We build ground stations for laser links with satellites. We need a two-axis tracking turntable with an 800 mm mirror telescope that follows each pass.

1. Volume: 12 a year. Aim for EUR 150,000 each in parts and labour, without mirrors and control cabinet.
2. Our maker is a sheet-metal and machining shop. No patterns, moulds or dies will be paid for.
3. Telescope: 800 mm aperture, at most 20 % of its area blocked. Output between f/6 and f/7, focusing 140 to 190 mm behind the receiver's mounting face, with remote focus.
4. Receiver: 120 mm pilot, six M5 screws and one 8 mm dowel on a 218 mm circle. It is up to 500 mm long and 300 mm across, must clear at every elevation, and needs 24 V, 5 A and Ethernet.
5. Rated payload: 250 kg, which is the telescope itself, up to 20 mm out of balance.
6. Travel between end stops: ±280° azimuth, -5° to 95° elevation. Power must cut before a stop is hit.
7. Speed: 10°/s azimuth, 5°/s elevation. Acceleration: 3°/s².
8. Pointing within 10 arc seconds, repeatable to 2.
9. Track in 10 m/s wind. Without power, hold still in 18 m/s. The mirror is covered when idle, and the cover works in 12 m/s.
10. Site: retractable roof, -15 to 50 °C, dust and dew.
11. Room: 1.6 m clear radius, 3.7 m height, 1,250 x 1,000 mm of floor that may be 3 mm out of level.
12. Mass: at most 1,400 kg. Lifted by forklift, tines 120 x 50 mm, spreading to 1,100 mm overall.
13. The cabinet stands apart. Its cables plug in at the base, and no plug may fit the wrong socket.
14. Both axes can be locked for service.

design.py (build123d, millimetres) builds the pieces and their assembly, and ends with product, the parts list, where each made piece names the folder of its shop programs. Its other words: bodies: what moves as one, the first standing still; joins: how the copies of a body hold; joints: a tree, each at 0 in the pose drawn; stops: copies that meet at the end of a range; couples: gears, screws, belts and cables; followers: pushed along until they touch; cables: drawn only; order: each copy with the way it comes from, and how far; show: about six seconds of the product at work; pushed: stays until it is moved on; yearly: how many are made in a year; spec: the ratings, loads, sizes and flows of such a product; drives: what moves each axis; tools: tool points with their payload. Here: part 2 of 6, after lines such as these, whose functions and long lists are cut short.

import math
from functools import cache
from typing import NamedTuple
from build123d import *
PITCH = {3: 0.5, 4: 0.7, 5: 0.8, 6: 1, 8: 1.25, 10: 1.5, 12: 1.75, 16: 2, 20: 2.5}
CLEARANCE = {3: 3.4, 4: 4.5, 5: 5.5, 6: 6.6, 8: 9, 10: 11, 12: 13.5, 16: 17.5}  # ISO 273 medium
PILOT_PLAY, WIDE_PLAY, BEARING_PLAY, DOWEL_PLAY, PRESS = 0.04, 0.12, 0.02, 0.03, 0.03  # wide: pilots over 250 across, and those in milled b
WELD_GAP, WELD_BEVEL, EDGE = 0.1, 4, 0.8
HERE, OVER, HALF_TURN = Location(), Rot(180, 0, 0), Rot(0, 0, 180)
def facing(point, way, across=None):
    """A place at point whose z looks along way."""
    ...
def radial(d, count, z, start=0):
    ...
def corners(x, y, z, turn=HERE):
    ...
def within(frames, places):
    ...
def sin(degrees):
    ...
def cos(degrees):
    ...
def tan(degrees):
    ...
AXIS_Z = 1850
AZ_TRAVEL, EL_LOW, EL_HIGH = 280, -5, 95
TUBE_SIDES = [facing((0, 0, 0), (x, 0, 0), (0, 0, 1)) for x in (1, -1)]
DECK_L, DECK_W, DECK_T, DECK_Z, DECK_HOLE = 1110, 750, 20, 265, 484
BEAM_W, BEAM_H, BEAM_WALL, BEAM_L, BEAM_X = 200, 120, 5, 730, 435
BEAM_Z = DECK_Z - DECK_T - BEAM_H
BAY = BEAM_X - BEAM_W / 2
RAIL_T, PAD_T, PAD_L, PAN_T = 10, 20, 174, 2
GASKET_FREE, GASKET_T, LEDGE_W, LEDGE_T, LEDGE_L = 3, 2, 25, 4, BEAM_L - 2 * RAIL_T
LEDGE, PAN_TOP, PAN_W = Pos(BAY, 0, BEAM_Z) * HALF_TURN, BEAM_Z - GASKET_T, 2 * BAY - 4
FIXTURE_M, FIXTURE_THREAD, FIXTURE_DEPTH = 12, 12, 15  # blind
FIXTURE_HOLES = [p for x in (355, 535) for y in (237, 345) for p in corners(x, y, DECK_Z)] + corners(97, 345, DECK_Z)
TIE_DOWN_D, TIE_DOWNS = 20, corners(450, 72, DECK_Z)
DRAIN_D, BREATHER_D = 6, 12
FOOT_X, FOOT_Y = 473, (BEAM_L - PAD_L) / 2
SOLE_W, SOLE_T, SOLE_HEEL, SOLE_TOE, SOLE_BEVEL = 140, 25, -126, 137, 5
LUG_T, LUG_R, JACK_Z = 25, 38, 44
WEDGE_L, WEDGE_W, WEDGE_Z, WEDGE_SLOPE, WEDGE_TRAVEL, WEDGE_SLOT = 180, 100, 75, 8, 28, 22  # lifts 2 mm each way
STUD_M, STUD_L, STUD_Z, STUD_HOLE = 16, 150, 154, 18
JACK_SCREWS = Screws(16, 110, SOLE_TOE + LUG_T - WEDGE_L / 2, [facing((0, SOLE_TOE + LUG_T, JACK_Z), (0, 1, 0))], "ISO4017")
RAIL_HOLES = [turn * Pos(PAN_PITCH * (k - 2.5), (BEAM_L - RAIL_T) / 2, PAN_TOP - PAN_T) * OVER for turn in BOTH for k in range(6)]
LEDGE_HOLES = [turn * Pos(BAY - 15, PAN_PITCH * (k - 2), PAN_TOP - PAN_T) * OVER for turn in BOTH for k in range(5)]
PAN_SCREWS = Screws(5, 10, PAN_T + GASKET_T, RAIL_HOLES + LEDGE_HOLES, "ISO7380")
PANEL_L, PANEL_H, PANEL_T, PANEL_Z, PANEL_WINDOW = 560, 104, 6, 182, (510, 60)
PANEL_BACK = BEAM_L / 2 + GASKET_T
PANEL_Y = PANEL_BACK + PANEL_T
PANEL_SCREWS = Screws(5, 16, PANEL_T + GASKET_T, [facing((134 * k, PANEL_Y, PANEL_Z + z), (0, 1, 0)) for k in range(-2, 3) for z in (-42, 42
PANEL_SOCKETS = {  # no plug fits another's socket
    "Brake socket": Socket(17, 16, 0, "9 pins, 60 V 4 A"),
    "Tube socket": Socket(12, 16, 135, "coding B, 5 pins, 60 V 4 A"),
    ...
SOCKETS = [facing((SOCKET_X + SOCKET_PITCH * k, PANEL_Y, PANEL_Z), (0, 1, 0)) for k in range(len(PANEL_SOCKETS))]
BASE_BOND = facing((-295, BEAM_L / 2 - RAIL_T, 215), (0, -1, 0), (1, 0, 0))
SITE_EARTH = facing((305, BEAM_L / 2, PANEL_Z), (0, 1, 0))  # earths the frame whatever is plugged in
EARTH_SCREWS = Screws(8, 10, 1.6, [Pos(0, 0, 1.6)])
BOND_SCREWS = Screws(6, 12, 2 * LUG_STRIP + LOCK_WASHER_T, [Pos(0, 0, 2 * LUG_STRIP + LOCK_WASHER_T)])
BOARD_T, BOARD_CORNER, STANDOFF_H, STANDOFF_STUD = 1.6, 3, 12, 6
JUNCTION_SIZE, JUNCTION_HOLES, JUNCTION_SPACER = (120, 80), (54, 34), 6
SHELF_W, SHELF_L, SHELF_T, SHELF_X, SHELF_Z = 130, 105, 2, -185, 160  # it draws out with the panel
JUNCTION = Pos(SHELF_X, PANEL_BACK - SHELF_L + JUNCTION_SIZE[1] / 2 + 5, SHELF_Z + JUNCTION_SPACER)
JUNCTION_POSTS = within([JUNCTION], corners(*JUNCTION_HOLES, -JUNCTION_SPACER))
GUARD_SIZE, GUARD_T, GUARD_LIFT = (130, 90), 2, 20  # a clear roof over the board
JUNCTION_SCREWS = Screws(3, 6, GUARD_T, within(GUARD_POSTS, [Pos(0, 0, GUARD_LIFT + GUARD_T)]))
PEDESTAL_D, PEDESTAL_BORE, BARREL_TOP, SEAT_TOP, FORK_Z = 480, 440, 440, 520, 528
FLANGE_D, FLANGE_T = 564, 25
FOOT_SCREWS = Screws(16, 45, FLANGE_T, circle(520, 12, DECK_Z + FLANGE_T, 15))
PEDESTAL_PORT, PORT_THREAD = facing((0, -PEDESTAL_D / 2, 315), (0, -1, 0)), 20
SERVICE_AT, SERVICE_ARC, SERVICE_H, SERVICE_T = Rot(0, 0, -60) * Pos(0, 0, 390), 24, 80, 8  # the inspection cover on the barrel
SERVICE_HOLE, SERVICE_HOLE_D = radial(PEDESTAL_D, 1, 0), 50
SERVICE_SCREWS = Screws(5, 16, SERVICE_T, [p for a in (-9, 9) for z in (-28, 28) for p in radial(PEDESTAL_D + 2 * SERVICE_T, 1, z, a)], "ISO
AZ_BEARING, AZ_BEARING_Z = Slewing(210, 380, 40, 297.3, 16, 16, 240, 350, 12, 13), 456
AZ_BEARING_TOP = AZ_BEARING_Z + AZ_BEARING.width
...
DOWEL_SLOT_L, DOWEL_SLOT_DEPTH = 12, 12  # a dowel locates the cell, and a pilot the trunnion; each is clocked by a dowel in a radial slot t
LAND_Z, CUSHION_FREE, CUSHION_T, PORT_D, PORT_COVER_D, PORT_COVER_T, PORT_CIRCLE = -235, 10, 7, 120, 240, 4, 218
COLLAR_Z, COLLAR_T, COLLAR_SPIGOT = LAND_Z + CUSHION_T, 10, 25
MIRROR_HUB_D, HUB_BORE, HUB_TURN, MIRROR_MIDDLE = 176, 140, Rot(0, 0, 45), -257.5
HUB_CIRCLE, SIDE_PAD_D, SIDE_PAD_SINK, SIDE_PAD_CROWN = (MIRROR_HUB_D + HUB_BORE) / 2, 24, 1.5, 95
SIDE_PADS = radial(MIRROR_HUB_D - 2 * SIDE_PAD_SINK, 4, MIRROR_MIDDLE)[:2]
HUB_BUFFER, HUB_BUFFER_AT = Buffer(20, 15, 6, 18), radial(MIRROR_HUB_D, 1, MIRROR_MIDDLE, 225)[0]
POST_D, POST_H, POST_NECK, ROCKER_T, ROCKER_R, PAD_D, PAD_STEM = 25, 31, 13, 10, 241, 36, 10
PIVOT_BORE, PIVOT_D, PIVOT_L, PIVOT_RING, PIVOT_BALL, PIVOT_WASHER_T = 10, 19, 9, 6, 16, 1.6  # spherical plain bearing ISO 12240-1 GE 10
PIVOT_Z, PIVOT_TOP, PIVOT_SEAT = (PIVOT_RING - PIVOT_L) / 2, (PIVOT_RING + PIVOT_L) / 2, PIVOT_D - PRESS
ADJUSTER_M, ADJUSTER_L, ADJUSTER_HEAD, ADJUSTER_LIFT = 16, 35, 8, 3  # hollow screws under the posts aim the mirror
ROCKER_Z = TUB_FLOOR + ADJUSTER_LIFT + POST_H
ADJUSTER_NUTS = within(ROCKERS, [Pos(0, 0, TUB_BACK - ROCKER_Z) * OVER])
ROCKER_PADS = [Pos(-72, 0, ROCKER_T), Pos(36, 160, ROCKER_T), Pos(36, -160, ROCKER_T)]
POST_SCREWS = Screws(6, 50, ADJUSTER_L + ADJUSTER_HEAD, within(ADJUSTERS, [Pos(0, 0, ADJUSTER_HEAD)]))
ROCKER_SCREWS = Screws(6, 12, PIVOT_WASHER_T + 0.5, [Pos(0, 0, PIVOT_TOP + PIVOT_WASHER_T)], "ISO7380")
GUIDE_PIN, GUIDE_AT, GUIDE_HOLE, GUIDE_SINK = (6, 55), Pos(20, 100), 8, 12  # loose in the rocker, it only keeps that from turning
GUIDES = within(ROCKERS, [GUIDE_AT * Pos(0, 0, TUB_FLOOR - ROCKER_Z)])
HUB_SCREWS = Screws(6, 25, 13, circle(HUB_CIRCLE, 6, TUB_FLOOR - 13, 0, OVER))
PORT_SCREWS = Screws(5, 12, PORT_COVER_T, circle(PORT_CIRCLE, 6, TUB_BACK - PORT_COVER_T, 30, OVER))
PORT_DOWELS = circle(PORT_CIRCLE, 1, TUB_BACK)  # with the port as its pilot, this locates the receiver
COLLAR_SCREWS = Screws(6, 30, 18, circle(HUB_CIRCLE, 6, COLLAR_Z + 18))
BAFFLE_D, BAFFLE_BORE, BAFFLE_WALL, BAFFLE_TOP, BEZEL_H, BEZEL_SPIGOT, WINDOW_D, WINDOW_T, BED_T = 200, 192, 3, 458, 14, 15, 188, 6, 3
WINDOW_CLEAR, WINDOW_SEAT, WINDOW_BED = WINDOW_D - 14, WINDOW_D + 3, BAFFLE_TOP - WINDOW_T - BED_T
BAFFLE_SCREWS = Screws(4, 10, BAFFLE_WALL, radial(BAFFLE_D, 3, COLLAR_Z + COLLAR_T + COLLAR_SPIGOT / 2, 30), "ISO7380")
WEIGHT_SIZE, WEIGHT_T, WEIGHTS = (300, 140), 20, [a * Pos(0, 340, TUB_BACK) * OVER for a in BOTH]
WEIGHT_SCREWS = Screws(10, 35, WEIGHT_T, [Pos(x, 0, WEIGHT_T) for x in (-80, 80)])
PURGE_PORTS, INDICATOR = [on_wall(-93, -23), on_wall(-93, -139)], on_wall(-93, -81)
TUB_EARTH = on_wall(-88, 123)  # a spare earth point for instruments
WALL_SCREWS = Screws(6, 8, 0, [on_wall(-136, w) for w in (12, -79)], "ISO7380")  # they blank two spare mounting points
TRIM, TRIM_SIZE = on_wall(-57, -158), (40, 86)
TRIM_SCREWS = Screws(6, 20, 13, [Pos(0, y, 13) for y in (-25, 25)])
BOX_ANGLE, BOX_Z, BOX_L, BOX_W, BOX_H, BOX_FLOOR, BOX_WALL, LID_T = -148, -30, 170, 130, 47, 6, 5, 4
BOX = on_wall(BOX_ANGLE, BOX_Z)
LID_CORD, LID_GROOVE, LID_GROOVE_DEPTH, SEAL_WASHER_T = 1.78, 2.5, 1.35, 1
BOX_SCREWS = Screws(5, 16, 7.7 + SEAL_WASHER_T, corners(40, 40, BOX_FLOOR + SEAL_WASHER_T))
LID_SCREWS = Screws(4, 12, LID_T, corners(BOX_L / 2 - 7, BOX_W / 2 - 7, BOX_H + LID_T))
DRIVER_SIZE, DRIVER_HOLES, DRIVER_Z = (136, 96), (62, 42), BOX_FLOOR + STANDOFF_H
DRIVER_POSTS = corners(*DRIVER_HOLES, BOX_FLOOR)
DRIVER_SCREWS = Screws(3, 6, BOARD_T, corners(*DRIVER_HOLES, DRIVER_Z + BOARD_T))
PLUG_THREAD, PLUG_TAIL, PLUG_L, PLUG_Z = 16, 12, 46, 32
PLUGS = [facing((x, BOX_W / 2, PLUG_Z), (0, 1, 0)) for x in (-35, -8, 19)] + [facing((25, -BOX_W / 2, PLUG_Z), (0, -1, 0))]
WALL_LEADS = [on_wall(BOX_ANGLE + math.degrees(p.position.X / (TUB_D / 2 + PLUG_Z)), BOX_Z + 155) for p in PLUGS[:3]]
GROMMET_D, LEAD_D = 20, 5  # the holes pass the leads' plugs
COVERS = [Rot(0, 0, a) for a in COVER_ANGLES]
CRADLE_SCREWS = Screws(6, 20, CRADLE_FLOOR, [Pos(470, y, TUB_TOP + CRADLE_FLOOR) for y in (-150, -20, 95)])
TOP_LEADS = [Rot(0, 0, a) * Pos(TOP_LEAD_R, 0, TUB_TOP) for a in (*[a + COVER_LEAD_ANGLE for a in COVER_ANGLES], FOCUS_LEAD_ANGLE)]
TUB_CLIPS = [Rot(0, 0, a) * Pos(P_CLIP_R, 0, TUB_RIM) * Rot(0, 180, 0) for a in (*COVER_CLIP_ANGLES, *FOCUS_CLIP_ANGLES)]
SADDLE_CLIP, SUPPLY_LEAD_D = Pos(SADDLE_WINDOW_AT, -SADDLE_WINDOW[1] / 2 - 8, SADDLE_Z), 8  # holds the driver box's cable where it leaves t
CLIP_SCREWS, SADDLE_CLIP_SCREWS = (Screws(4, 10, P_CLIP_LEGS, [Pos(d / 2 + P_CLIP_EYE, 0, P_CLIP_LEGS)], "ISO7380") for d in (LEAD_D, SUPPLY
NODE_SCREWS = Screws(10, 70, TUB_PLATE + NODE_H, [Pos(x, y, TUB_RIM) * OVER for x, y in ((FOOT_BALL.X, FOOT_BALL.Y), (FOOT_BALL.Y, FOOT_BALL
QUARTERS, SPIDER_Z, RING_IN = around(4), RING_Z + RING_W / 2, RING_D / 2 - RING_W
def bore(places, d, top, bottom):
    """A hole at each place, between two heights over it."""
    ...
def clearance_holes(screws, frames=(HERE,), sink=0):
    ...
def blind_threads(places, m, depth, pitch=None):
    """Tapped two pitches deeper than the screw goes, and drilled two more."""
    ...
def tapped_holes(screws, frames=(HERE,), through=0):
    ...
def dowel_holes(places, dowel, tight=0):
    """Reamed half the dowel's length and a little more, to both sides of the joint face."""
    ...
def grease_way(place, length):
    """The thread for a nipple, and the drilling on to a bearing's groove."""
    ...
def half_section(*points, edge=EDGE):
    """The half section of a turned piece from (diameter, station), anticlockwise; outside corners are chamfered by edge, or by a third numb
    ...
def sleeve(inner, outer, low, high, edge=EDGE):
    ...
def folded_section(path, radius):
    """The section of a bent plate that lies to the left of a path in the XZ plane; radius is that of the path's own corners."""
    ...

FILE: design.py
def inside_y(z):
    """Half the width between the fork's front and back plates."""
    return INSIDE_Y - WELD_GAP - max(z - KNEE_Z, 0) * tan(ARM_TAPER)


def trim_to_arm():
    """Keeps what lies between the cheeks and clear of the drum."""
    with BuildSketch(Plane.YZ, mode=Mode.PRIVATE) as room:
        heights = (FORK_Z - 1, KNEE_Z, ARM_TOP + 1)
        Polygon(*[(inside_y(z), z) for z in heights], *[(-inside_y(z), z) for z in heights[::-1]], align=None)
        with Locations((0, AXIS_Z)):
            Circle(DRUM_D / 2 + WELD_GAP, mode=Mode.SUBTRACT)
    extrude(room.sketch, ARM_OUT + 1, mode=Mode.INTERSECT)


# ---------------------------------------------------------------- made: base


def make_deck():
    with BuildPart() as deck:
        with BuildSketch(Plane.XY.offset(DECK_Z)):
            RectangleRounded(DECK_L, DECK_W, 6)
            Circle(DECK_HOLE / 2, mode=Mode.SUBTRACT)
        extrude(amount=-DECK_T)
        tapped_holes(FOOT_SCREWS, through=DECK_T)
        bore(FIXTURE_HOLES, FIXTURE_M, 1, -FIXTURE_THREAD)
        bore(FIXTURE_HOLES, round(FIXTURE_M - PITCH[FIXTURE_M] + 0.01, 1), 0, -FIXTURE_DEPTH)
        bore(TIE_DOWNS, TIE_DOWN_D, 1, -DECK_T)
    return deck.part


def make_cross_tube():
    with BuildPart() as tube:
        with BuildSketch(Plane.XZ):
            RectangleRounded(BEAM_W, BEAM_H, 2 * BEAM_WALL)
            RectangleRounded(BEAM_W - 2 * BEAM_WALL, BEAM_H - 2 * BEAM_WALL, BEAM_WALL, mode=Mode.SUBTRACT)
        extrude(amount=BEAM_L / 2, both=True)
        bore([Pos(FOOT_X - BEAM_X, y, -BEAM_H / 2) for y in (FOOT_Y, -FOOT_Y)], STUD_HOLE, BEAM_WALL + 1, -1)
        bore(within([Pos(-BEAM_X, 0, BEAM_H / 2 - DECK_Z)], TIE_DOWNS[:2]), TIE_DOWN_D + 4, 1, -BEAM_WALL - 1)
    return tube.part


def rail_outline(y):
    """Its ears fill the corners between the cross tubes and the deck."""
    with BuildSketch(Plane.XZ.offset(-y), mode=Mode.PRIVATE) as outline:
        with Locations((0, BEAM_Z + BEAM_H / 2)):
            Rectangle(2 * BAY, BEAM_H)
        with Locations((0, BEAM_Z + BEAM_H - BEAM_WALL)):
            Rectangle(2 * (BAY + BEAM_WALL), 2 * BEAM_WALL)
        with Locations(*[(x, BEAM_Z + BEAM_H / 2) for x in (BEAM_X, -BEAM_X)]):
            RectangleRounded(BEAM_W, BEAM_H, 2 * BEAM_WALL, mode=Mode.SUBTRACT)
    return outline.sketch


def make_front_rail():
    with BuildPart() as rail:
        extrude(rail_outline(RAIL_T - BEAM_L / 2), RAIL_T)
        tapped_holes(PAN_SCREWS._replace(places=RAIL_HOLES))
    return rail.part


def make_rear_rail():
    with BuildPart() as rail:
        extrude(rail_outline(BEAM_L / 2), RAIL_T)
        with BuildSketch(Plane.XZ.offset(-BEAM_L / 2)):
            with Locations((0, PANEL_Z)):
                RectangleRounded(*PANEL_WINDOW, 10)
        extrude(amount=RAIL_T, mode=Mode.SUBTRACT)
        tapped_holes(PAN_SCREWS._replace(places=RAIL_HOLES))
        tapped_holes(PANEL_SCREWS, through=RAIL_T)
        tapped_holes(BOND_SCREWS, [BASE_BOND], through=RAIL_T)
        tapped_holes(EARTH_SCREWS, [SITE_EARTH], through=RAIL_T)
    return rail.part


def make_pan_ledge():
    with BuildPart() as ledge:
        with BuildSketch(Plane.XZ):
            Rectangle(LEDGE_W, LEDGE_T, align=Align.MIN)
            Rectangle(LEDGE_T, LEDGE_W, align=Align.MIN)
        extrude(amount=LEDGE_L / 2, both=True)
        tapped_holes(PAN_SCREWS._replace(places=LEDGE_HOLES), [LEDGE.inverse()], through=LEDGE_T)
    return ledge.part


def make_foot_pad():
    with BuildPart() as pad:
        with BuildSketch(Plane.XY.offset(BEAM_Z)):
            with Locations((BEAM_X - FOOT_X, 0)):
                RectangleRounded(BEAM_W, PAD_L, 5)
        extrude(amount=-PAD_T)
        bore([HERE], STUD_HOLE, BEAM_Z, 0)
    return pad.part


def make_sole():
    with BuildPart() as sole:
        with Locations((0, (SOLE_HEEL + SOLE_TOE) / 2, SOLE_T / 2)):
            Box(SOLE_W, SOLE_TOE - SOLE_HEEL, SOLE_T)
        chamfer(sole.edges().filter_by(Axis.Y).group_by(Axis.Z)[-1], SOLE_BEVEL)
        bore([HERE], STUD_M, SOLE_T, 0)
    return sole.part


def make_jack_lug():
    with BuildPart() as lug:
        with BuildSketch(Plane.XZ.offset(-SOLE_TOE)):
            shoulder = (LUG_R * sin(55), JACK_Z + LUG_R * cos(55))
            Polygon((-SOLE_W / 2, 0), (SOLE_W / 2, 0), (SOLE_W / 2, SOLE_T - SOLE_BEVEL), shoulder, (-shoulder[0], shoulder[1]), (-SOLE_W / 2, SOLE_T - SOLE_BEVEL), align=None)
            with Locations((0, JACK_Z)):
                Circle(LUG_R)
        extrude(amount=-LUG_T)
        clearance_holes(JACK_SCREWS)
    return lug.part


def wedge_side(flat_z):
    """Between a level face and the slope, which falls toward the jack screw."""
    rise = WEDGE_L / 2 * tan(WEDGE_SLOPE)
    return Face(Wire.make_polygon([(0, -WEDGE_L / 2, flat_z), (0, WEDGE_L / 2, flat_z), (0, WEDGE_L / 2, WEDGE_Z - rise), (0, -WEDGE_L / 2, WEDGE_Z + rise)]))


def make_sliding_wedge():
    with BuildPart() as wedge:
        extrude(wedge_side(SOLE_T), WEDGE_W / 2, both=True)
        with BuildSketch():
            SlotCenterToCenter(WEDGE_TRAVEL, WEDGE_SLOT, rotation=90)
        extrude(amount=BEAM_Z, mode=Mode.SUBTRACT)
        blind_threads([facing((0, WEDGE_L / 2, JACK_Z), (0, 1, 0))], JACK_SCREWS.m, JACK_SCREWS.length - JACK_SCREWS.grip + WEDGE_TRAVEL / 2)
    return wedge.part


def make_cap_wedge():
    with BuildPart() as wedge:
        extrude(wedge_side(BEAM_Z - PAD_T), WEDGE_W / 2, both=True)
        bore([HERE], CLEARANCE[STUD_M], BEAM_Z, 0)
    return wedge.part


def make_pan():
    with BuildPart() as pan:
        with BuildSketch(Plane.XY.offset(PAN_TOP)):
            RectangleRounded(PAN_W, BEAM_L, 3)
        extrude(amount=-PAN_T)
        clearance_holes(PAN_SCREWS)
        bore([HERE], BREATHER_D, PAN_TOP, 0)
    return pan.part


def make_pan_gasket():
    """Drawn at its free thickness; the pan squeezes it by a third."""
    with BuildPart() as gasket:
        with BuildSketch(Plane.XY.offset(PAN_TOP + GASKET_T / 2)):
            RectangleRounded(PAN_W, BEAM_L, 3)
            RectangleRounded(2 * (BAY - LEDGE_W), LEDGE_L - 4, 3, mode=Mode.SUBTRACT)
        extrude(amount=GASKET_FREE / 2, both=True)
        clearance_holes(PAN_SCREWS)
    return gasket.part


def make_panel_gasket():
    """Drawn at its free thickness; the panel squeezes it by a third."""
    with BuildPart() as gasket:
        with BuildSketch(Plane.XZ.offset(GASKET_T / 2 - PANEL_BACK)):
            with Locations((0, PANEL_Z)):
                RectangleRounded(PANEL_L, PANEL_H, 6)
                RectangleRounded(*PANEL_WINDOW, 10, mode=Mode.SUBTRACT)
        extrude(amount=GASKET_FREE / 2, both=True)
        clearance_holes(PANEL_SCREWS)
    return gasket.part


def make_connector_panel():
    with BuildPart() as panel:
        with BuildSketch(Plane.XZ.offset(-PANEL_Y)):
            with Locations((0, PANEL_Z)):
                RectangleRounded(PANEL_L, PANEL_H, 6)
        extrude(amount=PANEL_T)
        clearance_holes(PANEL_SCREWS)
        for place, socket in zip(SOCKETS, PANEL_SOCKETS.values()):
            bore([place], socket.thread, 0, -PANEL_T)  # pitch 1.5
    return panel.part


def make_board_shelf():
    with BuildPart() as shelf:
        with BuildSketch(Plane.XY.offset(SHELF_Z)) as outline:
            with Locations((SHELF_X, PANEL_BACK - SHELF_L / 2)):
                Rectangle(SHELF_W, SHELF_L)
            fillet(outline.vertices().group_by(Axis.Y)[0], 5)
        extrude(amount=-SHELF_T)
        bore(JUNCTION_POSTS, 4.2, 0, -SHELF_T)  # for self-clinching M3 standoffs
    return shelf.part


def bare_board(size, holes):
    with BuildPart(mode=Mode.PRIVATE) as board:
        with BuildSketch():
            RectangleRounded(*size, BOARD_CORNER)
        extrude(amount=BOARD_T)
        bore(corners(*holes, 0), 3.2, BOARD_T, 0)
    return board.part


def make_junction_board():
    return bare_board(JUNCTION_SIZE, JUNCTION_HOLES)


def make_board_guard():
    with BuildPart() as guard:
        with BuildSketch(Plane(JUNCTION).offset(BOARD_T + GUARD_LIFT)):
            RectangleRounded(*GUARD_SIZE, 5)
        extrude(amount=GUARD_T)
        clearance_holes(JUNCTION_SCREWS)
    return guard.part


# ---------------------------------------------------------------- made: azimuth unit


def make_barrel():
    with BuildPart() as barrel:
        revolve(half_section((PEDESTAL_BORE, DECK_Z), (PEDESTAL_D, DECK_Z, WELD_BEVEL), (PEDESTAL_D, BARREL_TOP), (PEDESTAL_BORE, BARREL_TOP)), Axis.Z)
        tapped_holes(SEAT_SCREWS)
        tapped_holes(LOWER_SCREWS)
        bore([PEDESTAL_PORT], PORT_THREAD, 1, (PEDESTAL_BORE - PEDESTAL_D) / 2 - 1)  # M20 x 1.5
        bore(within([SERVICE_AT], SERVICE_HOLE), SERVICE_HOLE_D, 1, (PEDESTAL_BORE - PEDESTAL_D) / 2 - 3)
        tapped_holes(SERVICE_SCREWS, [SERVICE_AT])
    return barrel.part


def make_service_cover():
    """Rolled to the barrel, and bedded on it in sealant."""
    with BuildPart() as cover:
        revolve(Rot(0, 0, -SERVICE_ARC / 2) * sleeve(PEDESTAL_D, PEDESTAL_D + 2 * SERVICE_T, -SERVICE_H / 2, SERVICE_H / 2, edge=0), Axis.Z, SERVICE_ARC)
        clearance_holes(SERVICE_SCREWS)
    return cover.part


def make_foot_flange():
    with BuildPart() as flange:
        with BuildSketch(Plane.XY.offset(DECK_Z)):
            Circle(FLANGE_D / 2)
            Circle(PEDESTAL_D / 2 + WELD_GAP, mode=Mode.SUBTRACT)
        extrude(amount=FLANGE_T)
        clearance_holes(FOOT_SCREWS)
    return flange.part


def make_bearing_seat():
    spigot, foot, ledge, step = PEDESTAL_BORE - WIDE_PLAY, AZ_STATOR_TOP - 6, AZ_BEARING.pitch + AZ_BEARING.roller + 2, SEAT_TOP - 3
    race = AZ_BEARING.outer + WIDE_PLAY / 2
    with BuildPart() as seat:
        revolve(half_section(
            (ledge, AZ_STATOR_TOP), (AZ_MOTOR.outer, AZ_STATOR_TOP), (AZ_MOTOR.outer, foot), (spigot, foot), (spigot, BARREL_TOP), (PEDESTAL_D, BARREL_TOP),
            (PEDESTAL_D, SEAT_TOP), (LABYRINTH_D + 2, SEAT_TOP), (LABYRINTH_D + 2, step), (AZ_SEAL[1], step), (AZ_SEAL[1], AZ_BEARING_TOP),
            (race, AZ_BEARING_TOP), (race, AZ_BEARING_Z), (ledge, AZ_BEARING_Z)), Axis.Z)
        clearance_holes(SEAT_SCREWS, sink=25)
        clearance_holes(AZ_STATOR_SCREWS, sink=10)
        tapped_holes(AZ_OUTER_SCREWS, through=AZ_BEARING_Z - AZ_STATOR_TOP)
        bore(radial(PEDESTAL_D, 1, AZ_LOCK_Z, 90), PLUNGER_PIN + LOCK_PLAY, 1, -PLUNGER_PIN - 2)
        grease_way(AZ_NIPPLE, (PEDESTAL_D - race) / 2)
    return seat.part


def make_output_flange():
    nose, pilot, land, top = AZ_SHAFT_PILOT - PILOT_PLAY, AZ_BEARING.bore - BEARING_PLAY, AZ_BEARING.pitch - AZ_BEARING.roller - 5, PILOT_TOP
    with BuildPart() as flange:
        revolve(half_section(
            (AZ_BORE, AZ_SHAFT_TOP - 8), (nose, AZ_SHAFT_TOP - 8), (nose, AZ_SHAFT_TOP), (pilot, AZ_SHAFT_TOP), (pilot, AZ_BEARING_TOP), (land, AZ_BEARING_TOP),
            (land, AZ_BEARING_TOP + 1), (AZ_SEAL[0], AZ_BEARING_TOP + 1, 2), (AZ_SEAL[0], SEAT_TOP - 2), (LABYRINTH_D, SEAT_TOP - 2), (LABYRINTH_D, SEAT_TOP + 1),
            (SKIRT_D, SEAT_TOP + 1), (SKIRT_D, FORK_Z - 1), (HUB_D - 10, FORK_Z - 1), (HUB_D - 10, FORK_Z), (FORK_PILOT - WIDE_PLAY, FORK_Z), (FORK_PILOT - WIDE_PLAY, top),
            (AZ_SHAFT_D, top), (AZ_SHAFT_D, AZ_SHAFT_TOP + AZ_SHAFT_SCREWS.grip), (AZ_BORE, AZ_SHAFT_TOP + AZ_SHAFT_SCREWS.grip, 3)), Axis.Z)
        clearance_holes(AZ_INNER_SCREWS, sink=18)
        clearance_holes(AZ_SHAFT_SCREWS)
        tapped_holes(FORK_SCREWS)
        tapped_holes(SLIP_PLATE_SCREWS)
        dowel_holes(FORK_DOWELS, FORK_DOWEL, PRESS)
    return flange.part


def circlip_groove(d, z):
    """The corners of the groove whose circlip bears on a face at z."""
    return [(d, z - CIRCLIP_SLOT, 0), (CIRCLIP_GROOVE, z - CIRCLIP_SLOT), (CIRCLIP_GROOVE, z), (d, z, 0)]


def make_azimuth_shaft():
    ring, seat, shoulder = AZ_ENCODER[0] - PILOT_PLAY, AZ_MOTOR.bore - PILOT_PLAY, AZ_ROTOR_Z + ROTOR_WEB
    with BuildPart() as shaft:
        revolve(half_section(
            (AZ_BORE, AZ_SHAFT_END), (ring, AZ_SHAFT_END), (ring, AZ_ENCODER_Z), (STEADY[0], AZ_ENCODER_Z), *circlip_groove(STEADY[0], STEADY_Z), (STEADY[0], STEADY_Z + STEADY[2]),
            (seat, STEADY_Z + STEADY[2]), (seat, shoulder), (AZ_SHAFT_D, shoulder), (AZ_SHAFT_D, AZ_SHAFT_TOP), (AZ_SHAFT_PILOT, AZ_SHAFT_TOP),
            (AZ_SHAFT_PILOT, AZ_SHAFT_TOP - 105), (AZ_BORE, AZ_SHAFT_TOP - 120)), Axis.Z)
        tapped_holes(AZ_SHAFT_SCREWS)
        tapped_holes(AZ_ROTOR_SCREWS)
        tapped_holes(AZ_ENCODER_SCREWS)
        tapped_holes(DISC_SCREWS)
    return shaft.part


def make_azimuth_disc():
    """The brake's disc; its recess centres it on the end of the shaft."""
    top = DISC_Z + DISC_T
    with BuildPart() as disc:
        revolve(half_section((AZ_BORE, DISC_Z), (DISC_D, DISC_Z), (DISC_D, top), (AZ_ENCODER[0], top), (AZ_ENCODER[0], AZ_SHAFT_END), (AZ_BORE, AZ_SHAFT_END)), Axis.Z)
        clearance_holes(DISC_SCREWS)
    return disc.part


def make_lower_seat():
    spigot, hole = PEDESTAL_BORE - WIDE_PLAY, STEADY[0] + 4
    with BuildPart() as seat:
        revolve(half_section(
            (hole, LOWER_Z), (PEDESTAL_D, LOWER_Z), (PEDESTAL_D, DECK_Z), (spigot, DECK_Z), (spigot, LOWER_TOP),
            (STEADY[1], LOWER_TOP), (STEADY[1], STEADY_Z - 10), (hole, STEADY_Z - 10)), Axis.Z)
        clearance_holes(LOWER_SCREWS)
        clearance_holes(HOUSING_SCREWS)
        tapped_holes(RING_BLOCK_SCREWS, AZ_BLOCKS, through=LOWER_TOP - LOWER_Z)
        tapped_holes(SWITCH_SCREWS, AZ_SWITCHES)
        tapped_holes(HEAD_SCREWS, [AZ_HEAD])
        tapped_holes(HANGER_SCREWS)
        tapped_holes(CALIPER_SCREWS, [CALIPER], through=LOWER_TOP - LOWER_Z)
        bore([Pos(0, LEAD_HOLE_R, LOWER_TOP)], LEAD_HOLE_D, 0, LOWER_Z - LOWER_TOP)
        bore(within(AZ_SWITCHES, [Pos(SWITCH_LEAD, 0, 0)]), 12, 0, LOWER_Z - LOWER_TOP)
    return seat.part


def make_steady_housing():
    """Steel like the ring that floats in it. It has no pilot: the bearing centres it, and its screws are then tightened from below."""
    boss = STOP_BOSS_D - 0.1
    with BuildPart() as housing:
        revolve(half_section((STEADY_RACE, LOWER_TOP), (STOP_BED_D, LOWER_TOP), (STOP_BED_D, STOP_RING_Z), (boss, STOP_RING_Z), (boss, KEEPER_Z), (STEADY_RACE, KEEPER_Z)), Axis.Z)
        tapped_holes(KEEPER_SCREWS)
        tapped_holes(HOUSING_SCREWS)
    return housing.part


def ring_with_finger(inner, outer, reach, width, angle, z):
    with BuildSketch(Plane.XY.offset(z), mode=Mode.PRIVATE) as outline:
        Circle(outer / 2)
        with Locations(Rot(0, 0, angle) * Pos(reach / 2, 0)):
            RectangleRounded(reach, width, 2)
        Circle(inner / 2, mode=Mode.SUBTRACT)
    return outline.sketch


def make_stop_ring():
    """The lost-motion ring, which lets the axis go past a whole turn before it meets a buffer.

    It runs in grease; as the axis backs away, a spring plunger pushes it off the tripped switch.
    """
    with BuildPart() as ring:
        extrude(ring_with_finger(STOP_BOSS_D + 0.4, STOP_RING_D, RING_BUFFER_R + BUFFER.d / 2, STOP_LUG_W, -90, STOP_RING_Z), STOP_RING_T)
        bore([Pos(0, DOG_R, STOP_RING_Z)], DOG_D - PRESS, STOP_RING_T, 0)
    return ring.part


def make_ring_keeper():
    with BuildPart() as keeper:
        revolve(sleeve(*KEEPER_D, KEEPER_Z, KEEPER_Z + KEEPER_T, edge=0), Axis.Z)
        clearance_holes(KEEPER_SCREWS)
    return keeper.part


def make_azimuth_striker():
    with BuildPart() as striker:
        extrude(ring_with_finger(AZ_MOTOR.bore + 1, STRIKER_D, STRIKER_R, STRIKER_W, -90, AZ_ROTOR_Z), -STRIKER_T)
        clearance_holes(AZ_ROTOR_SCREWS)
    return striker.part


def make_stop_block():
    with BuildPart() as block:
        with Locations((0, 0, BLOCK_H / 2)):
            Box(BLOCK_L, BLOCK_W, BLOCK_H)
        clearance_holes(BLOCK_SCREWS)
        bore([BUFFER_SEAT], BUFFER.m, 0, -BLOCK_W)
    return block.part


def make_ring_block():
    """Tapped through, so that it serves at either end of the ring's travel."""
    with BuildPart() as block:
        with Locations((sum(RING_BLOCK_R) / 2, 0, BLOCK_H / 2)):
            Box(RING_BLOCK_R[1] - RING_BLOCK_R[0], BLOCK_W, BLOCK_H)
        clearance_holes(RING_BLOCK_SCREWS)
        bore([ring_block_face(RING_BUFFER_R)], BUFFER.m, 0, -BLOCK_W)
        bore([ring_block_face(RETURN_R)], RETURN_M, 0, -BLOCK_W)
    return block.part


def make_slip_ring_plate():
    """Carries the slip ring, and shuts the azimuth bore."""
    with BuildPart() as plate:
        revolve(sleeve(SLIP_D + 1, SLIP_PLATE_D, PILOT_TOP, SLIP_Z, edge=0), Axis.Z)
        clearance_holes(SLIP_PLATE_SCREWS)
        tapped_holes(SLIP_FLANGE_SCREWS, through=SLIP_T)
    return plate.part


def make_guide_carrier():
    """Holds the slip ring's brush housing still."""
    with BuildPart() as carrier:
        with BuildSketch(Plane.XY.offset(CARRIER_Z)):
            RectangleRounded(2 * HANGER_R + 30, CARRIER_W, 10)
            Circle(SLIP_D / 2 + 5)
            Circle(CARRIER_HOLE / 2, mode=Mode.SUBTRACT)
        extrude(amount=CARRIER_T)
        clearance_holes(SLIP_FOOT_SCREWS)
        clearance_holes(HANGER_SCREWS)
    return carrier.part


# ---------------------------------------------------------------- made: fork


def make_fork_floor():
    with BuildPart() as floor:
        with BuildSketch(Plane.XY.offset(FORK_Z)):
            Rectangle(2 * (KEEL_X - PLATE * (CHIN[1] - FORK_Z) / math.dist(*OUTER_PATH[:2])), 2 * INSIDE_Y)
            Circle(HUB_D / 2 + WELD_GAP, mode=Mode.SUBTRACT)
        extrude(amount=FLOOR_T)
        bore(FORK_DRAINS, DRAIN_D, FLOOR_T, 0)
    return floor.part


def make_fork_hub():
    top, relief, land = FORK_Z + HUB_T, FORK_PILOT + 6, FORK_Z + HUB_LAND
    with BuildPart() as hub:
        revolve(half_section((FORK_PILOT, FORK_Z), (HUB_D, FORK_Z, WELD_BEVEL), (HUB_D, top), (relief, top), (relief, land), (FORK_PILOT, land)), Axis.Z)
        clearance_holes(FORK_SCREWS)
        bore(FORK_DOWELS, FORK_DOWEL[0] + DOWEL_PLAY, HUB_T, 0)
        tapped_holes(BOND_SCREWS, [FORK_BOND])
    return hub.part


def make_beam_face():
    with BuildPart() as face:
        with BuildSketch(Plane.XZ.offset(FORK_Y)):
            Polygon(*OUTER_PATH[:3], *[(-x, z) for x, z in OUTER_PATH[2::-1]], align=None)
        extrude(amount=-PLATE)
        bore(FACE_HOLES, SKIN_HOLE, 0, -PLATE)
    return face.part

def make_arm_cheek():
    foot = PLATE * tan(ARM_TAPER)
    haunch, top = ((z - KNEE_Z) / cos(ARM_TAPER) for z in (HAUNCH_Z, CHEEK_TOP))
    with BuildPart() as cheek:
        with BuildSketch():
            Polygon((HAUNCH_X, foot), (ARM_OUT, foot), (ARM_OUT, top), (ARM_IN, top), (ARM_IN, haunch), align=None)
        extrude(amount=PLATE / 2, both=True)
    return cheek.part


def make_outer_skin():
    with BuildPart() as skin:
        extrude(folded_section(OUTER_PATH, BEND_R + PLATE), FORK_Y, both=True)
        trim_to_arm()
        bore(OUTER_HOLES, SKIN_HOLE, 0, -PLATE)
    return skin.part


def make_inner_skin():
    with BuildPart() as skin:
        extrude(folded_section(INNER_PATH, BEND_R), FORK_Y, both=True)
        trim_to_arm()
        bore(INNER_HOLES, SKIN_HOLE, 0, -PLATE)
    return skin.part


def make_beam_top():
    with BuildPart() as top:
        with BuildSketch(Plane.XY.offset(KNEE_Z)):
            Rectangle(2 * HAUNCH_X, 2 * INSIDE_Y)
            Circle(HATCH_D / 2 + 1, mode=Mode.SUBTRACT)
        extrude(amount=-PLATE)
    return top.part


def make_hatch_ring():
    with BuildPart() as ring:
        revolve(sleeve(*HATCH_RING, KNEE_Z - PLATE - 8, KNEE_Z - PLATE, edge=0), Axis.Z)
        tapped_holes(HATCH_SCREWS, through=8)
    return ring.part


def make_hatch_gasket():
    """Drawn at its free thickness; the hatch squeezes it by a third."""
    low = KNEE_Z - PLATE - (GASKET_FREE - GASKET_T) / 2
    with BuildPart() as gasket:
        revolve(sleeve(HATCH_RING[0], HATCH_D, low, low + GASKET_FREE, edge=0), Axis.Z)
        clearance_holes(HATCH_SCREWS)
    return gasket.part


def make_hatch():
    with BuildPart() as hatch:
        with BuildSketch(Plane.XY.offset(HATCH_TOP)):
            Circle(HATCH_D / 2)
        extrude(amount=-HATCH_T)
        with Locations(*HATCH_SCREWS.places):
            CounterSinkHole(CLEARANCE[HATCH_SCREWS.m] / 2, 2.24 * HATCH_SCREWS.m / 2, counter_sink_angle=90)
        bore(HATCH_JACKS, HATCH_SCREWS.m, 0, -HATCH_T)
    return hatch.part


def make_beam_web():
    low, high = FORK_Z + FLOOR_T, KNEE_Z - PLATE
    with BuildPart() as web:
        with BuildSketch(Plane.YZ) as outline:
            with Locations((0, (low + high) / 2)):
                Rectangle(2 * INSIDE_Y, high - low)
            chamfer(outline.vertices(), 15)  # clears the corner welds, and vents
            for z, window in WEB_WINDOWS.items():
                with Locations((0, z)):
                    RectangleRounded(*window, 30, mode=Mode.SUBTRACT)
        extrude(amount=WEB_T / 2, both=True)
    return web.part


def arm_rib(z):
    with BuildPart(mode=Mode.PRIVATE) as rib:
        with BuildSketch(Plane.XY.offset(z)) as outline:
            with Locations(((ARM_IN + ARM_OUT) / 2, 0)):
                Rectangle(ARM_OUT - ARM_IN - 2 * PLATE, 2 * inside_y(z))
                chamfer(outline.vertices(), 10)
                RectangleRounded(*RIB_WINDOW, 25, mode=Mode.SUBTRACT)
        extrude(amount=-WEB_T)
    return rib.part


def make_lower_rib():
    return arm_rib(RIB_Z[0])


def make_upper_rib():
    return arm_rib(RIB_Z[1])


def make_plunger_bracket():
    with BuildPart() as bracket:
        with BuildSketch(Plane.XZ.offset(-FORK_Y)):
            with Locations((0, (AZ_LOCK_Z + BRACKET_TOP) / 2)):
                Rectangle(BRACKET_W, BRACKET_TOP - AZ_LOCK_Z)
            with Locations((0, AZ_LOCK_Z)):
                Circle(BRACKET_W / 2)
        extrude(amount=-BRACKET_T)
        bore([AZ_LOCK], PLUNGER_M, 0, -PLUNGER_THREAD)  # M20 x 1.5
    return bracket.part


# ---------------------------------------------------------------- made: elevation units


def drum_section(*web):
    """A drum with its seal seat; web runs from its bore in to the seal."""
    return half_section((EL_SEAL[1], DRUM_IN), (DRUM_D, DRUM_IN, 2), (DRUM_D, DRUM_SEAM), (DRUM_BORE, DRUM_SEAM, 1.5), *web,
                        (DRUM_LIP, web[-1][1]), (DRUM_LIP, DRUM_IN + EL_SEAL[2]), (EL_SEAL[1], DRUM_IN + EL_SEAL[2]))


def make_drive_drum():
    with BuildPart() as drum:
        revolve(drum_section((DRUM_BORE, DRIVE_WEB), (EL_RACE, DRIVE_WEB), (EL_RACE, EL_BEARING_Z), (EL_LEDGE, EL_BEARING_Z), (EL_LEDGE, EL_BEARING_Z - 4)), Axis.Z)
        tapped_holes(SHELL_SCREWS)
        tapped_holes(EL_OUTER_SCREWS)
        tapped_holes(HEAD_SCREWS, [EL_HEAD])
        grease_way(EL_NIPPLE, (DRUM_D - EL_RACE) / 2)
        bore([DRUM_LEAD], DRUM_LEAD_D, 1, -25)
    return drum.part


def make_idle_drum():
    with BuildPart() as drum:
        revolve(drum_section((DRUM_BORE, IDLE_WEB), (STEADY_RACE, IDLE_WEB), (STEADY_RACE, IDLE_FLOOR)), Axis.Z)  # the outer ring floats
        tapped_holes(SHELL_SCREWS)
        tapped_holes(BLOCK_SCREWS, EL_BLOCKS)
        tapped_holes(SWITCH_SCREWS, EL_SWITCHES)
        tapped_holes(LOCK_SCREWS)
        bore([DRUM_LEAD], DRUM_LEAD_D, 1, -25)
    return drum.part


def make_drum_grommet():
    """Hangs by its flange in the hole under the drum's bore."""
    flange, sleeve_d, clear = DRUM_LEAD_D + 4, DRUM_LEAD_D - 0.4, DRUM_LEAD_D - 8
    seat = (math.sqrt(DRUM_BORE**2 - flange**2) - DRUM_D) / 2
    with BuildPart() as grommet:
        revolve(half_section((clear, seat - 4, 1.5), (flange, seat - 4), (flange, seat, 0), (sleeve_d, seat), (sleeve_d, 2), (clear, 2, 1.5)), Axis.Z)
    return grommet.part


def sealed_spigot(shoulder):
    """The corners of a spigot for the drum's bore, from its end to its shoulder, with the O-ring's groove."""
    d, root, middle = DRUM_BORE - WIDE_PLAY, DRUM_BORE - 2 * CORD_DEPTH, shoulder - DRUM_SPIGOT / 2
    low, high = middle - CORD_GROOVE / 2, middle + CORD_GROOVE / 2
    return [(DRUM_BORE - 20, shoulder - DRUM_SPIGOT), (d, shoulder - DRUM_SPIGOT), (d, low, 0), (root, low), (root, high), (d, high, 0), (d, shoulder), (DRUM_D, shoulder)]


def make_drum_shell():
    ledge = EL_STATOR_Z + 4
    with BuildPart() as shell:
        revolve(half_section(
            (SHELL_HOLE, SHELL_WEB), (DRUM_BORE - 20, SHELL_WEB), *sealed_spigot(DRUM_SEAM), (DRUM_D, SHELL_END),
            (DRUM_BORE, SHELL_END, 1.5), (DRUM_BORE, ledge), (EL_MOTOR.outer, ledge), (EL_MOTOR.outer, EL_STATOR_Z), (SHELL_HOLE, EL_STATOR_Z)), Axis.Z)
        clearance_holes(SHELL_SCREWS, sink=85)
        clearance_holes(EL_STATOR_SCREWS)
        tapped_holes(COVER_SCREWS)
        bore([Rot(0, 0, a) * Pos(SHELL_LEAD_R, 0, SHELL_WEB) for a in (*SHELL_LEAD_ANGLES, EL_POWER_ANGLE)], SHELL_LEAD_D, EL_STATOR_Z - SHELL_WEB, 0)
    return shell.part


def make_drum_cover():
    floor, top = SHELL_END + 4, SHELL_END + COVER_T
    with BuildPart() as cover:
        revolve(half_section((0, floor), (DRUM_BORE - 20, floor), *sealed_spigot(SHELL_END), (DRUM_D, top, 2), (0, top)), Axis.Z)
        clearance_holes(COVER_SCREWS, sink=6)
        bore(COVER_JACKS, COVER_SCREWS.m, 0, -COVER_T)
    return cover.part


def shaft_section(*middle, guide=0):
    """An elevation shaft: the nose for the trunnion, middle, then the seat for rotor or brake hub, longer by guide."""
    nose, seat, end = EL_SEAL[0] - BEARING_PLAY, EL_MOTOR.bore - PILOT_PLAY, EL_ROTOR_Z + ROTOR_WEB + guide
    return half_section((EL_BORE, NOSE_Z), (nose, NOSE_Z, 1.5), (nose, middle[0][1]), *middle, (EL_SHAFT_D, middle[-1][1]), (EL_SHAFT_D, EL_ROTOR_Z), (seat, EL_ROTOR_Z), (seat, end), (EL_BORE, end, 2))


def make_drive_shaft():
    """Its long end centres the rotor before the magnets reach the stator."""
    land, collar, ring = EL_BEARING.pitch - 14, EL_ENCODER[0] + 30, EL_ENCODER[0] - PILOT_PLAY
    with BuildPart() as shaft:
        revolve(shaft_section((land, EL_BEARING_TOP), (land, EL_BEARING_TOP + 1), (collar, EL_BEARING_TOP + 1), (collar, EL_ENCODER_Z), (ring, EL_ENCODER_Z), (ring, EL_COLLAR_TOP), guide=EL_MOTOR.active), Axis.Z)
        clearance_holes(EL_INNER_SCREWS)
        tapped_holes(EL_ENCODER_SCREWS)
        tapped_holes(EL_ROTOR_SCREWS)
        tapped_holes(NOSE_SCREWS)
        dowel_holes(NOSE_DOWELS, SMALL_DOWEL, PRESS)
    return shaft.part


def make_idle_shaft():
    shoulder = FLOATING_Z + STEADY[2]
    with BuildPart() as shaft:
        revolve(shaft_section((STEADY[0], FLOATING_Z - 16), *circlip_groove(STEADY[0], FLOATING_Z), (STEADY[0], shoulder), (EL_STRIKER_D - 2, shoulder), (EL_STRIKER_D - 2, EL_STRIKER_Z)), Axis.Z)
        tapped_holes(EL_STRIKER_SCREWS)
        tapped_holes(EL_ROTOR_SCREWS)
        tapped_holes(NOSE_SCREWS)
        dowel_holes(NOSE_DOWELS, SMALL_DOWEL, PRESS)
    return shaft.part


def make_elevation_striker():
    with BuildPart() as striker:
        extrude(ring_with_finger(EL_SHAFT_D + 1, EL_STRIKER_D, EL_STOP_R + 17, STOP_LUG_W, EL_MIDDLE, EL_STRIKER_Z), STOP_T)
        clearance_holes(EL_STRIKER_SCREWS)
    return striker.part


def handle_slot():
    with BuildSketch(Plane.XZ, mode=Mode.PRIVATE) as slot:
        with Locations((LOCK_R, HANDLE_Z - BOLT_THROW / 2)):
            SlotCenterToCenter(BOLT_THROW, HANDLE_M + 0.2, rotation=90)
    return slot.sketch


def make_lock_housing():
    with BuildPart() as housing:
        with BuildSketch(Plane.XY.offset(DRUM_IN)) as outline:
            with Locations((LOCK_TOP / 2, 0)):
                Rectangle(LOCK_TOP, LOCK_W)
            chamfer(outline.vertices().group_by(Axis.X)[-1], LOCK_BEVEL)
            Circle(DRUM_D / 2, mode=Mode.SUBTRACT)
        extrude(amount=LOCK_L)
        bore([Pos(LOCK_R, 0, DRUM_IN)], BOLT_D, LOCK_L, 0)
        with Locations((LOCK_R, 0, DRUM_IN + LEAD_IN_L / 2)):
            Cone(BOLT_D / 2 + LEAD_IN_L * tan(LEAD_IN_ANGLE), BOLT_D / 2, LEAD_IN_L, mode=Mode.SUBTRACT)
        extrude(handle_slot(), LOCK_W / 2, mode=Mode.SUBTRACT)
        clearance_holes(LOCK_SCREWS, sink=10)
    return housing.part


def make_lock_bolt():
    d, root, tip, tail = BOLT_D - BOLT_PLAY, 12.6, DRUM_IN + 2, DRUM_IN + LOCK_L - 6
    low, high = BOLT_CORD_Z - 1.3, BOLT_CORD_Z + 1.35
    with BuildPart() as bolt:
        revolve(half_section((0, tip), (d, tip, 2), (d, low, 0), (root, low), (root, high), (d, high, 0), (d, tail), (0, tail)), Axis.Z)
        bore([Pos(-LOCK_R, 0, 0) * HANDLE_SEAT], HANDLE_M, 0, -BOLT_D)
    return bolt.part


def make_lock_lug():
    """Takes the bolt when the tube lies level; its sector bars the bolt at every other elevation."""
    with BuildPart() as lug:
        with BuildSketch(Plane.XY.offset(TRUNNION_END)):
            Circle(LOCK_R - 1)
            Polygon((0, 0), *[(2 * LOCK_R * sin(a), 2 * LOCK_R * cos(a)) for a in (EL_HIGH + 5, EL_MIDDLE, EL_LOW - 5)], align=None, mode=Mode.INTERSECT)
            with Locations((0, LOCK_R)):
                Circle(20)
            Circle(TRUNNION_RIM / 2 + WELD_GAP, mode=Mode.SUBTRACT)
        extrude(amount=-RIM_T)
        bore([Pos(0, LOCK_R, TRUNNION_END)], BOLT_D + LOCK_PLAY, 0, -RIM_T)
    return lug.part


def dowel_slot(place):
    with BuildSketch(Plane(place), mode=Mode.PRIVATE) as slot:
        SlotOverall(DOWEL_SLOT_L, SMALL_DOWEL[0] + DOWEL_PLAY)
    return slot.sketch


def make_trunnion():
    spigot, foot, rim, ledge = TRUNNION_PILOT - WIDE_PLAY, NOSE_Z - NOSE_SCREWS.grip, TRUNNION_END - RIM_T, BUNG_SEAT.position.Z
    with BuildPart() as trunnion:
        revolve(half_section(
            (TRUNNION_THROAT, foot, 2), (spigot, foot), (spigot, SADDLE_Z), (TRUNNION_FOOT, SADDLE_Z), (TRUNNION_D, TRUNNION_WEB - 5), (TRUNNION_D, rim), (TRUNNION_RIM, rim), (TRUNNION_RIM, TRUNNION_END),
            (TRUNNION_BORE, TRUNNION_END), (TRUNNION_BORE, TRUNNION_WEB), (EL_SEAL[0], TRUNNION_WEB), (EL_SEAL[0], NOSE_Z), (BUNG_D, NOSE_Z, 2), (BUNG_D, ledge), (TRUNNION_THROAT, ledge)), Axis.Z)
        clearance_holes(TRUNNION_SCREWS, sink=15)
        clearance_holes(NOSE_SCREWS)
        dowel_holes(TRUNNION_DOWELS, SMALL_DOWEL, PRESS)
        extrude(dowel_slot(NOSE_DOWELS[0]), -DOWEL_SLOT_DEPTH, mode=Mode.SUBTRACT)
    return trunnion.part


def make_bore_cap():
    """Set in sealant in the drive trunnion, it shuts the shaft's way into the drum."""
    with BuildPart() as cap:
        with BuildSketch():
            Circle(BUNG_D / 2 - 0.15)
        extrude(amount=BORE_CAP_T)
    return cap.part


# ---------------------------------------------------------------- made: tub and mirror cell


def saddle_window():
    """With a bay for the plug behind the payload's socket."""
    with BuildSketch(Plane.XY.offset(TOP_HALF), mode=Mode.PRIVATE) as window:
        with Locations((SADDLE_WINDOW_AT, 0)):
            RectangleRounded(*SADDLE_WINDOW, 30)
        with Locations((TUB_BACK + SOCKET_WALL, 0)):
            RectangleRounded(SADDLE_WINDOW[0] / 2, 44, 10, align=(Align.MIN, Align.CENTER))
    return window.sketch


def cable_way():
    """A groove in the saddle's inner face, from its pilot to its window."""
    ends = SADDLE_WINDOW_AT + SADDLE_WINDOW[0] / 2 - 12, 12 - TRUNNION_PILOT / 2
    with BuildSketch(Plane.XY.offset(TOP_HALF), mode=Mode.PRIVATE) as groove:
        with Locations((sum(ends) / 2, 0)):
            RectangleRounded(ends[1] - ends[0], CABLE_WAY_W, 8)
    return groove.sketch


def make_saddle():
    """The payload's flange: the telescope slides in between the two, and is screwed and dowelled from outside."""
    with BuildPart() as saddle:
        with BuildSketch(Plane.XY.offset(TOP_HALF)) as outline:
            with Locations(((SADDLE_TOP + TUB_BACK) / 2, 0)):
                Rectangle(SADDLE_TOP - TUB_BACK, SADDLE_W)
            with Locations((SADDLE_SEATS[0], 0)):
                Rectangle(*SADDLE_EARS)
            fillet(outline.vertices(), 12)
            Circle(TRUNNION_PILOT / 2, mode=Mode.SUBTRACT)
        extrude(amount=SADDLE_T)
        chamfer([e for e in saddle.edges().filter_by(GeomType.CIRCLE).group_by(Axis.Z)[-1] if e.radius == TRUNNION_PILOT / 2], EDGE)
        extrude(saddle_window(), SADDLE_T, mode=Mode.SUBTRACT)
        extrude(cable_way(), CABLE_WAY_DEPTH, mode=Mode.SUBTRACT)
        clearance_holes(SADDLE_SCREWS, sink=9)
        tapped_holes(TRUNNION_SCREWS, through=SADDLE_T)
        dowel_holes(TRUNNION_DOWELS, SMALL_DOWEL)
        bore(SADDLE_DOWELS, SADDLE_DOWEL[0], SADDLE_T, 0)
        bore([PAYLOAD_SOCKET], PLUG_THREAD, 0, -SOCKET_WALL)  # M16 x 1.5
        tapped_holes(TUBE_BOND_SCREWS)
        tapped_holes(SADDLE_CLIP_SCREWS, [SADDLE_CLIP])
    return saddle.part


def make_tub_shell():
    with BuildPart() as shell:
        revolve(sleeve(TUB_D - 2 * TUB_WALL, TUB_D, TUB_FOOT, TUB_RIM, edge=0), Axis.Z)
        bore([*PURGE_PORTS, INDICATOR], PORT_THREAD, 1, -TUB_WALL - 1)  # M20 x 1.5
        bore(WALL_LEADS, GROMMET_D, 1, -TUB_WALL - 1)
        tapped_holes(EARTH_SCREWS, [TUB_EARTH], through=TUB_WALL)
        tapped_holes(TRIM_SCREWS, [TRIM], through=TUB_WALL)
        tapped_holes(WALL_SCREWS, through=TUB_WALL)
        tapped_holes(BOX_SCREWS, [BOX], through=TUB_WALL)
    return shell.part


def make_top_plate():
    with BuildPart() as plate:
        with BuildSketch(Plane.XY.offset(TUB_TOP)) as outline:
            Rectangle(2 * TOP_HALF, 2 * TOP_HALF)
            chamfer(outline.vertices(), TOP_CORNER)
            fillet(outline.vertices(), 10)
            Circle(APERTURE / 2, mode=Mode.SUBTRACT)
        extrude(amount=-TUB_PLATE)
        tapped_holes(SADDLE_SCREWS, TUBE_SIDES)
        dowel_holes(within(TUBE_SIDES, SADDLE_DOWELS), SADDLE_DOWEL)
        tapped_holes(CRADLE_SCREWS, COVERS, through=TUB_PLATE)
        clearance_holes(NODE_SCREWS, QUARTERS)
        bore(TOP_LEADS, GROMMET_D, 0, -TUB_PLATE)
        tapped_holes(CLIP_SCREWS, TUB_CLIPS)
    return plate.part


def make_back_ring():
    with BuildPart() as ring:
        with BuildSketch(Plane.XY.offset(TUB_FLOOR)):
            Circle(TUB_D / 2)
            Rectangle(2 * TOP_HALF, SADDLE_W)
            Circle(BACK_BORE / 2, mode=Mode.SUBTRACT)
        extrude(amount=TUB_PLATE)
        tapped_holes(SADDLE_SCREWS, TUBE_SIDES)
        dowel_holes(within(TUBE_SIDES, SADDLE_DOWELS), SADDLE_DOWEL)
        tapped_holes(BACK_SCREWS, through=TUB_PLATE)
        dowel_holes(BACK_DOWELS, SMALL_DOWEL, PRESS)
    return ring.part


def make_back_plate():
    """The floor of the mirror cell; nothing is welded to it."""
    with BuildPart() as plate:
        revolve(sleeve(PORT_D, TUB_D, TUB_BACK, TUB_FLOOR, edge=0), Axis.Z)
        clearance_holes(BACK_SCREWS)
        bore(BACK_DOWELS[:1], SMALL_DOWEL[0] + DOWEL_PLAY, 0, -TUB_PLATE)
        extrude(dowel_slot(BACK_DOWELS[1]), -DOWEL_SLOT_DEPTH, mode=Mode.SUBTRACT)
        bore(GUIDES, GUIDE_PIN[0] - PRESS, 0, -GUIDE_SINK - 1)
        clearance_holes(HUB_SCREWS, sink=7)
        bore(ADJUSTER_NUTS, ADJUSTER_M, 0, -TUB_PLATE)  # M16 x 1.5
        tapped_holes(PORT_SCREWS)
        dowel_holes(PORT_DOWELS, SMALL_DOWEL, -DOWEL_PLAY)
        tapped_holes(WEIGHT_SCREWS, WEIGHTS, through=TUB_PLATE)
    return plate.part


def make_port_cover():
    """A blank for the place of the user's receiver."""
    with BuildPart() as cover:
        with BuildSketch(Plane.XY.offset(TUB_BACK)):
            Circle(PORT_COVER_D / 2)
        extrude(amount=-PORT_COVER_T)
        clearance_holes(PORT_SCREWS)
    return cover.part


def make_balance_weight():
    with BuildPart() as weight:
        with BuildSketch():
            RectangleRounded(*WEIGHT_SIZE, 15)
        extrude(amount=WEIGHT_T)
        clearance_holes(WEIGHT_SCREWS)
    return weight.part


def make_trim_weight():
    with BuildPart() as weight:
        with BuildSketch():
            RectangleRounded(*TRIM_SIZE, 5)
        extrude(amount=WEIGHT_T)
        clearance_holes(TRIM_SCREWS, sink=7)
    return weight.part


def make_pivot_post():
    """Carries a rocker's ball, so that the three pads share their load at any tilt of the mirror."""
    spigot, top = PIVOT_BORE - BEARING_PLAY, PIVOT_TOP + PIVOT_WASHER_T - ROCKER_SCREWS.grip
    with BuildPart() as post:
        revolve(half_section((0, -POST_H), (POST_D, -POST_H), (POST_D, -12), (POST_NECK, -6), (POST_NECK, PIVOT_Z), (spigot, PIVOT_Z), (spigot, top, 0.5), (0, top)), Axis.Z)
        tapped_holes(ROCKER_SCREWS)
        blind_threads([Pos(0, 0, -POST_H) * OVER], POST_SCREWS.m, POST_SCREWS.length - POST_SCREWS.grip)
    return post.part


def make_rocker():
    with BuildPart() as rocker:
        with BuildSketch():
            Polygon(*[(p.position.X, p.position.Y) for p in ROCKER_PADS[::-1]], align=None)
            offset(amount=PAD_D / 2)
        extrude(amount=ROCKER_T)
        bore([HERE], PIVOT_BALL, ROCKER_T, 0)
        bore([HERE], PIVOT_SEAT, PIVOT_RING, 0)
        bore([GUIDE_AT], GUIDE_HOLE, ROCKER_T, 0)
        bore(ROCKER_PADS, PAD_STEM, 0, -ROCKER_T)
    return rocker.part


def make_mirror_pad():
    top, stem = MIRROR_Z - ROCKER_Z - ROCKER_T, PAD_STEM + 0.08
    with BuildPart() as pad:
        revolve(half_section((0, 1 - ROCKER_T), (stem, 1 - ROCKER_T), (stem, 0), (PAD_D, 0), (PAD_D, top), (0, top)), Axis.Z)
    return pad.part


def make_side_pad():
    """Crowned a little tighter than the mirror's bore."""
    top, stem = (MIRROR_HOLE - MIRROR_HUB_D) / 2 + SIDE_PAD_SINK, PAD_STEM + 0.08
    rim = (SIDE_PAD_D / 2, top - SIDE_PAD_CROWN + math.sqrt(SIDE_PAD_CROWN**2 - SIDE_PAD_D**2 / 4))
    with BuildPart() as pad:
        with BuildSketch(Plane.XZ):
            with BuildLine():
                Polyline((0, top), (0, -PAD_STEM), (stem / 2 - EDGE, -PAD_STEM), (stem / 2, EDGE - PAD_STEM), (stem / 2, 0), (SIDE_PAD_D / 2, 0), rim)
                TangentArc((0, top), rim, tangent=(1, 0))
            make_face()
        revolve(axis=Axis.Z)
    return pad.part


def make_mirror_hub():
    wall = (MIRROR_HUB_D - HUB_BORE) / 2
    with BuildPart() as hub:
        revolve(sleeve(HUB_BORE, MIRROR_HUB_D, TUB_FLOOR, COLLAR_Z), Axis.Z)
        tapped_holes(HUB_SCREWS, [HUB_TURN.inverse()])
        tapped_holes(COLLAR_SCREWS, [HUB_TURN.inverse()])
        bore(SIDE_PADS, SIDE_PAD_D + 1, SIDE_PAD_SINK + 1, 0)
        bore(SIDE_PADS, PAD_STEM, 0, -wall)
        bore([HUB_BUFFER_AT], HUB_BUFFER.m, 1, -wall - 1)
    return hub.part


def make_mirror_cushion():
    """Drawn at its free thickness; squeezed, it keeps the mirror on its pads with about 180 N."""
    low = LAND_Z - (CUSHION_FREE - CUSHION_T) / 2
    with BuildPart() as cushion:
        revolve(sleeve(MIRROR_HOLE + 1, MIRROR_LAND - 4, low, low + CUSHION_FREE, edge=0), Axis.Z)
    return cushion.part


def make_mirror_collar():
    spigot, shoulder = BAFFLE_D - 2 * BAFFLE_WALL - 0.2, COLLAR_Z + COLLAR_T
    with BuildPart() as collar:
        revolve(half_section((HUB_BORE, COLLAR_Z), (MIRROR_LAND - 4, COLLAR_Z), (MIRROR_LAND - 4, shoulder), (spigot, shoulder), (spigot, shoulder + COLLAR_SPIGOT), (HUB_BORE, shoulder + COLLAR_SPIGOT)), Axis.Z)
        clearance_holes(COLLAR_SCREWS, sink=17)
        tapped_holes(BAFFLE_SCREWS)
    return collar.part


def make_baffle_tube():
    seat, foot, top = BAFFLE_D - 2 * BAFFLE_WALL, COLLAR_Z + COLLAR_T, BAFFLE_TOP - BEZEL_H
    low, high = foot + COLLAR_SPIGOT + 2, top - BEZEL_SPIGOT - 2
    with BuildPart() as tube:
        revolve(half_section((seat, foot), (BAFFLE_D, foot), (BAFFLE_D, top), (seat, top), (seat, high), (BAFFLE_BORE, high), (BAFFLE_BORE, low), (seat, low)), Axis.Z)
        clearance_holes(BAFFLE_SCREWS)
    return tube.part


def make_baffle_bezel():
    spigot, shoulder = BAFFLE_D - 2 * BAFFLE_WALL - 0.2, BAFFLE_TOP - BEZEL_H
    with BuildPart() as bezel:
        revolve(half_section((WINDOW_CLEAR, shoulder - BEZEL_SPIGOT), (spigot, shoulder - BEZEL_SPIGOT), (spigot, shoulder), (BAFFLE_D + 2, shoulder), (BAFFLE_D + 2, BAFFLE_TOP), (WINDOW_SEAT, BAFFLE_TOP),
                             (WINDOW_SEAT, WINDOW_BED), (WINDOW_CLEAR, WINDOW_BED)), Axis.Z)
    return bezel.part


def make_window_bed():
    with BuildPart() as bed:
        revolve(sleeve(WINDOW_CLEAR + 2, WINDOW_SEAT - 1, WINDOW_BED, WINDOW_BED + BED_T, edge=0), Axis.Z)
    return bed.part


def box_room(wider=0):
    with BuildSketch(mode=Mode.PRIVATE) as room:
        Rectangle(BOX_L - 2 * BOX_WALL, BOX_W - 2 * BOX_WALL)
        chamfer(room.vertices(), 14)
        fillet(room.vertices(), 8)
        if wider:
            offset(amount=wider)
    return room.sketch


def make_driver_box():
    with BuildPart() as box:
        with BuildSketch(Plane.XY.offset(BOX_H)):
            RectangleRounded(BOX_L, BOX_W, 6)
        extrude(amount=-BOX_H - 10)
        with Locations((0, 0, -TUB_D / 2)):
            Cylinder(TUB_D / 2, 2 * BOX_W, rotation=(90, 0, 0), mode=Mode.SUBTRACT)
        extrude(Pos(0, 0, BOX_FLOOR) * box_room(), BOX_H, mode=Mode.SUBTRACT)
        with BuildSketch(Plane.XY.offset(BOX_H)):
            add(box_room((BOX_WALL + LID_GROOVE) / 2))
            add(box_room((BOX_WALL - LID_GROOVE) / 2), mode=Mode.SUBTRACT)
        extrude(amount=-LID_GROOVE_DEPTH, mode=Mode.SUBTRACT)
        clearance_holes(BOX_SCREWS)
        tapped_holes(LID_SCREWS)
        blind_threads(DRIVER_POSTS, DRIVER_SCREWS.m, STANDOFF_STUD)
        bore(PLUGS, PLUG_THREAD, 0, -BOX_WALL)  # M16 x 1.5
    return box.part


def make_driver_lid():
    with BuildPart() as lid:
        with BuildSketch(Plane.XY.offset(BOX_H)):
            RectangleRounded(BOX_L, BOX_W, 6)
        extrude(amount=LID_T)
        clearance_holes(LID_SCREWS)
    return lid.part


def make_driver_board():
    return bare_board(DRIVER_SIZE, DRIVER_HOLES)
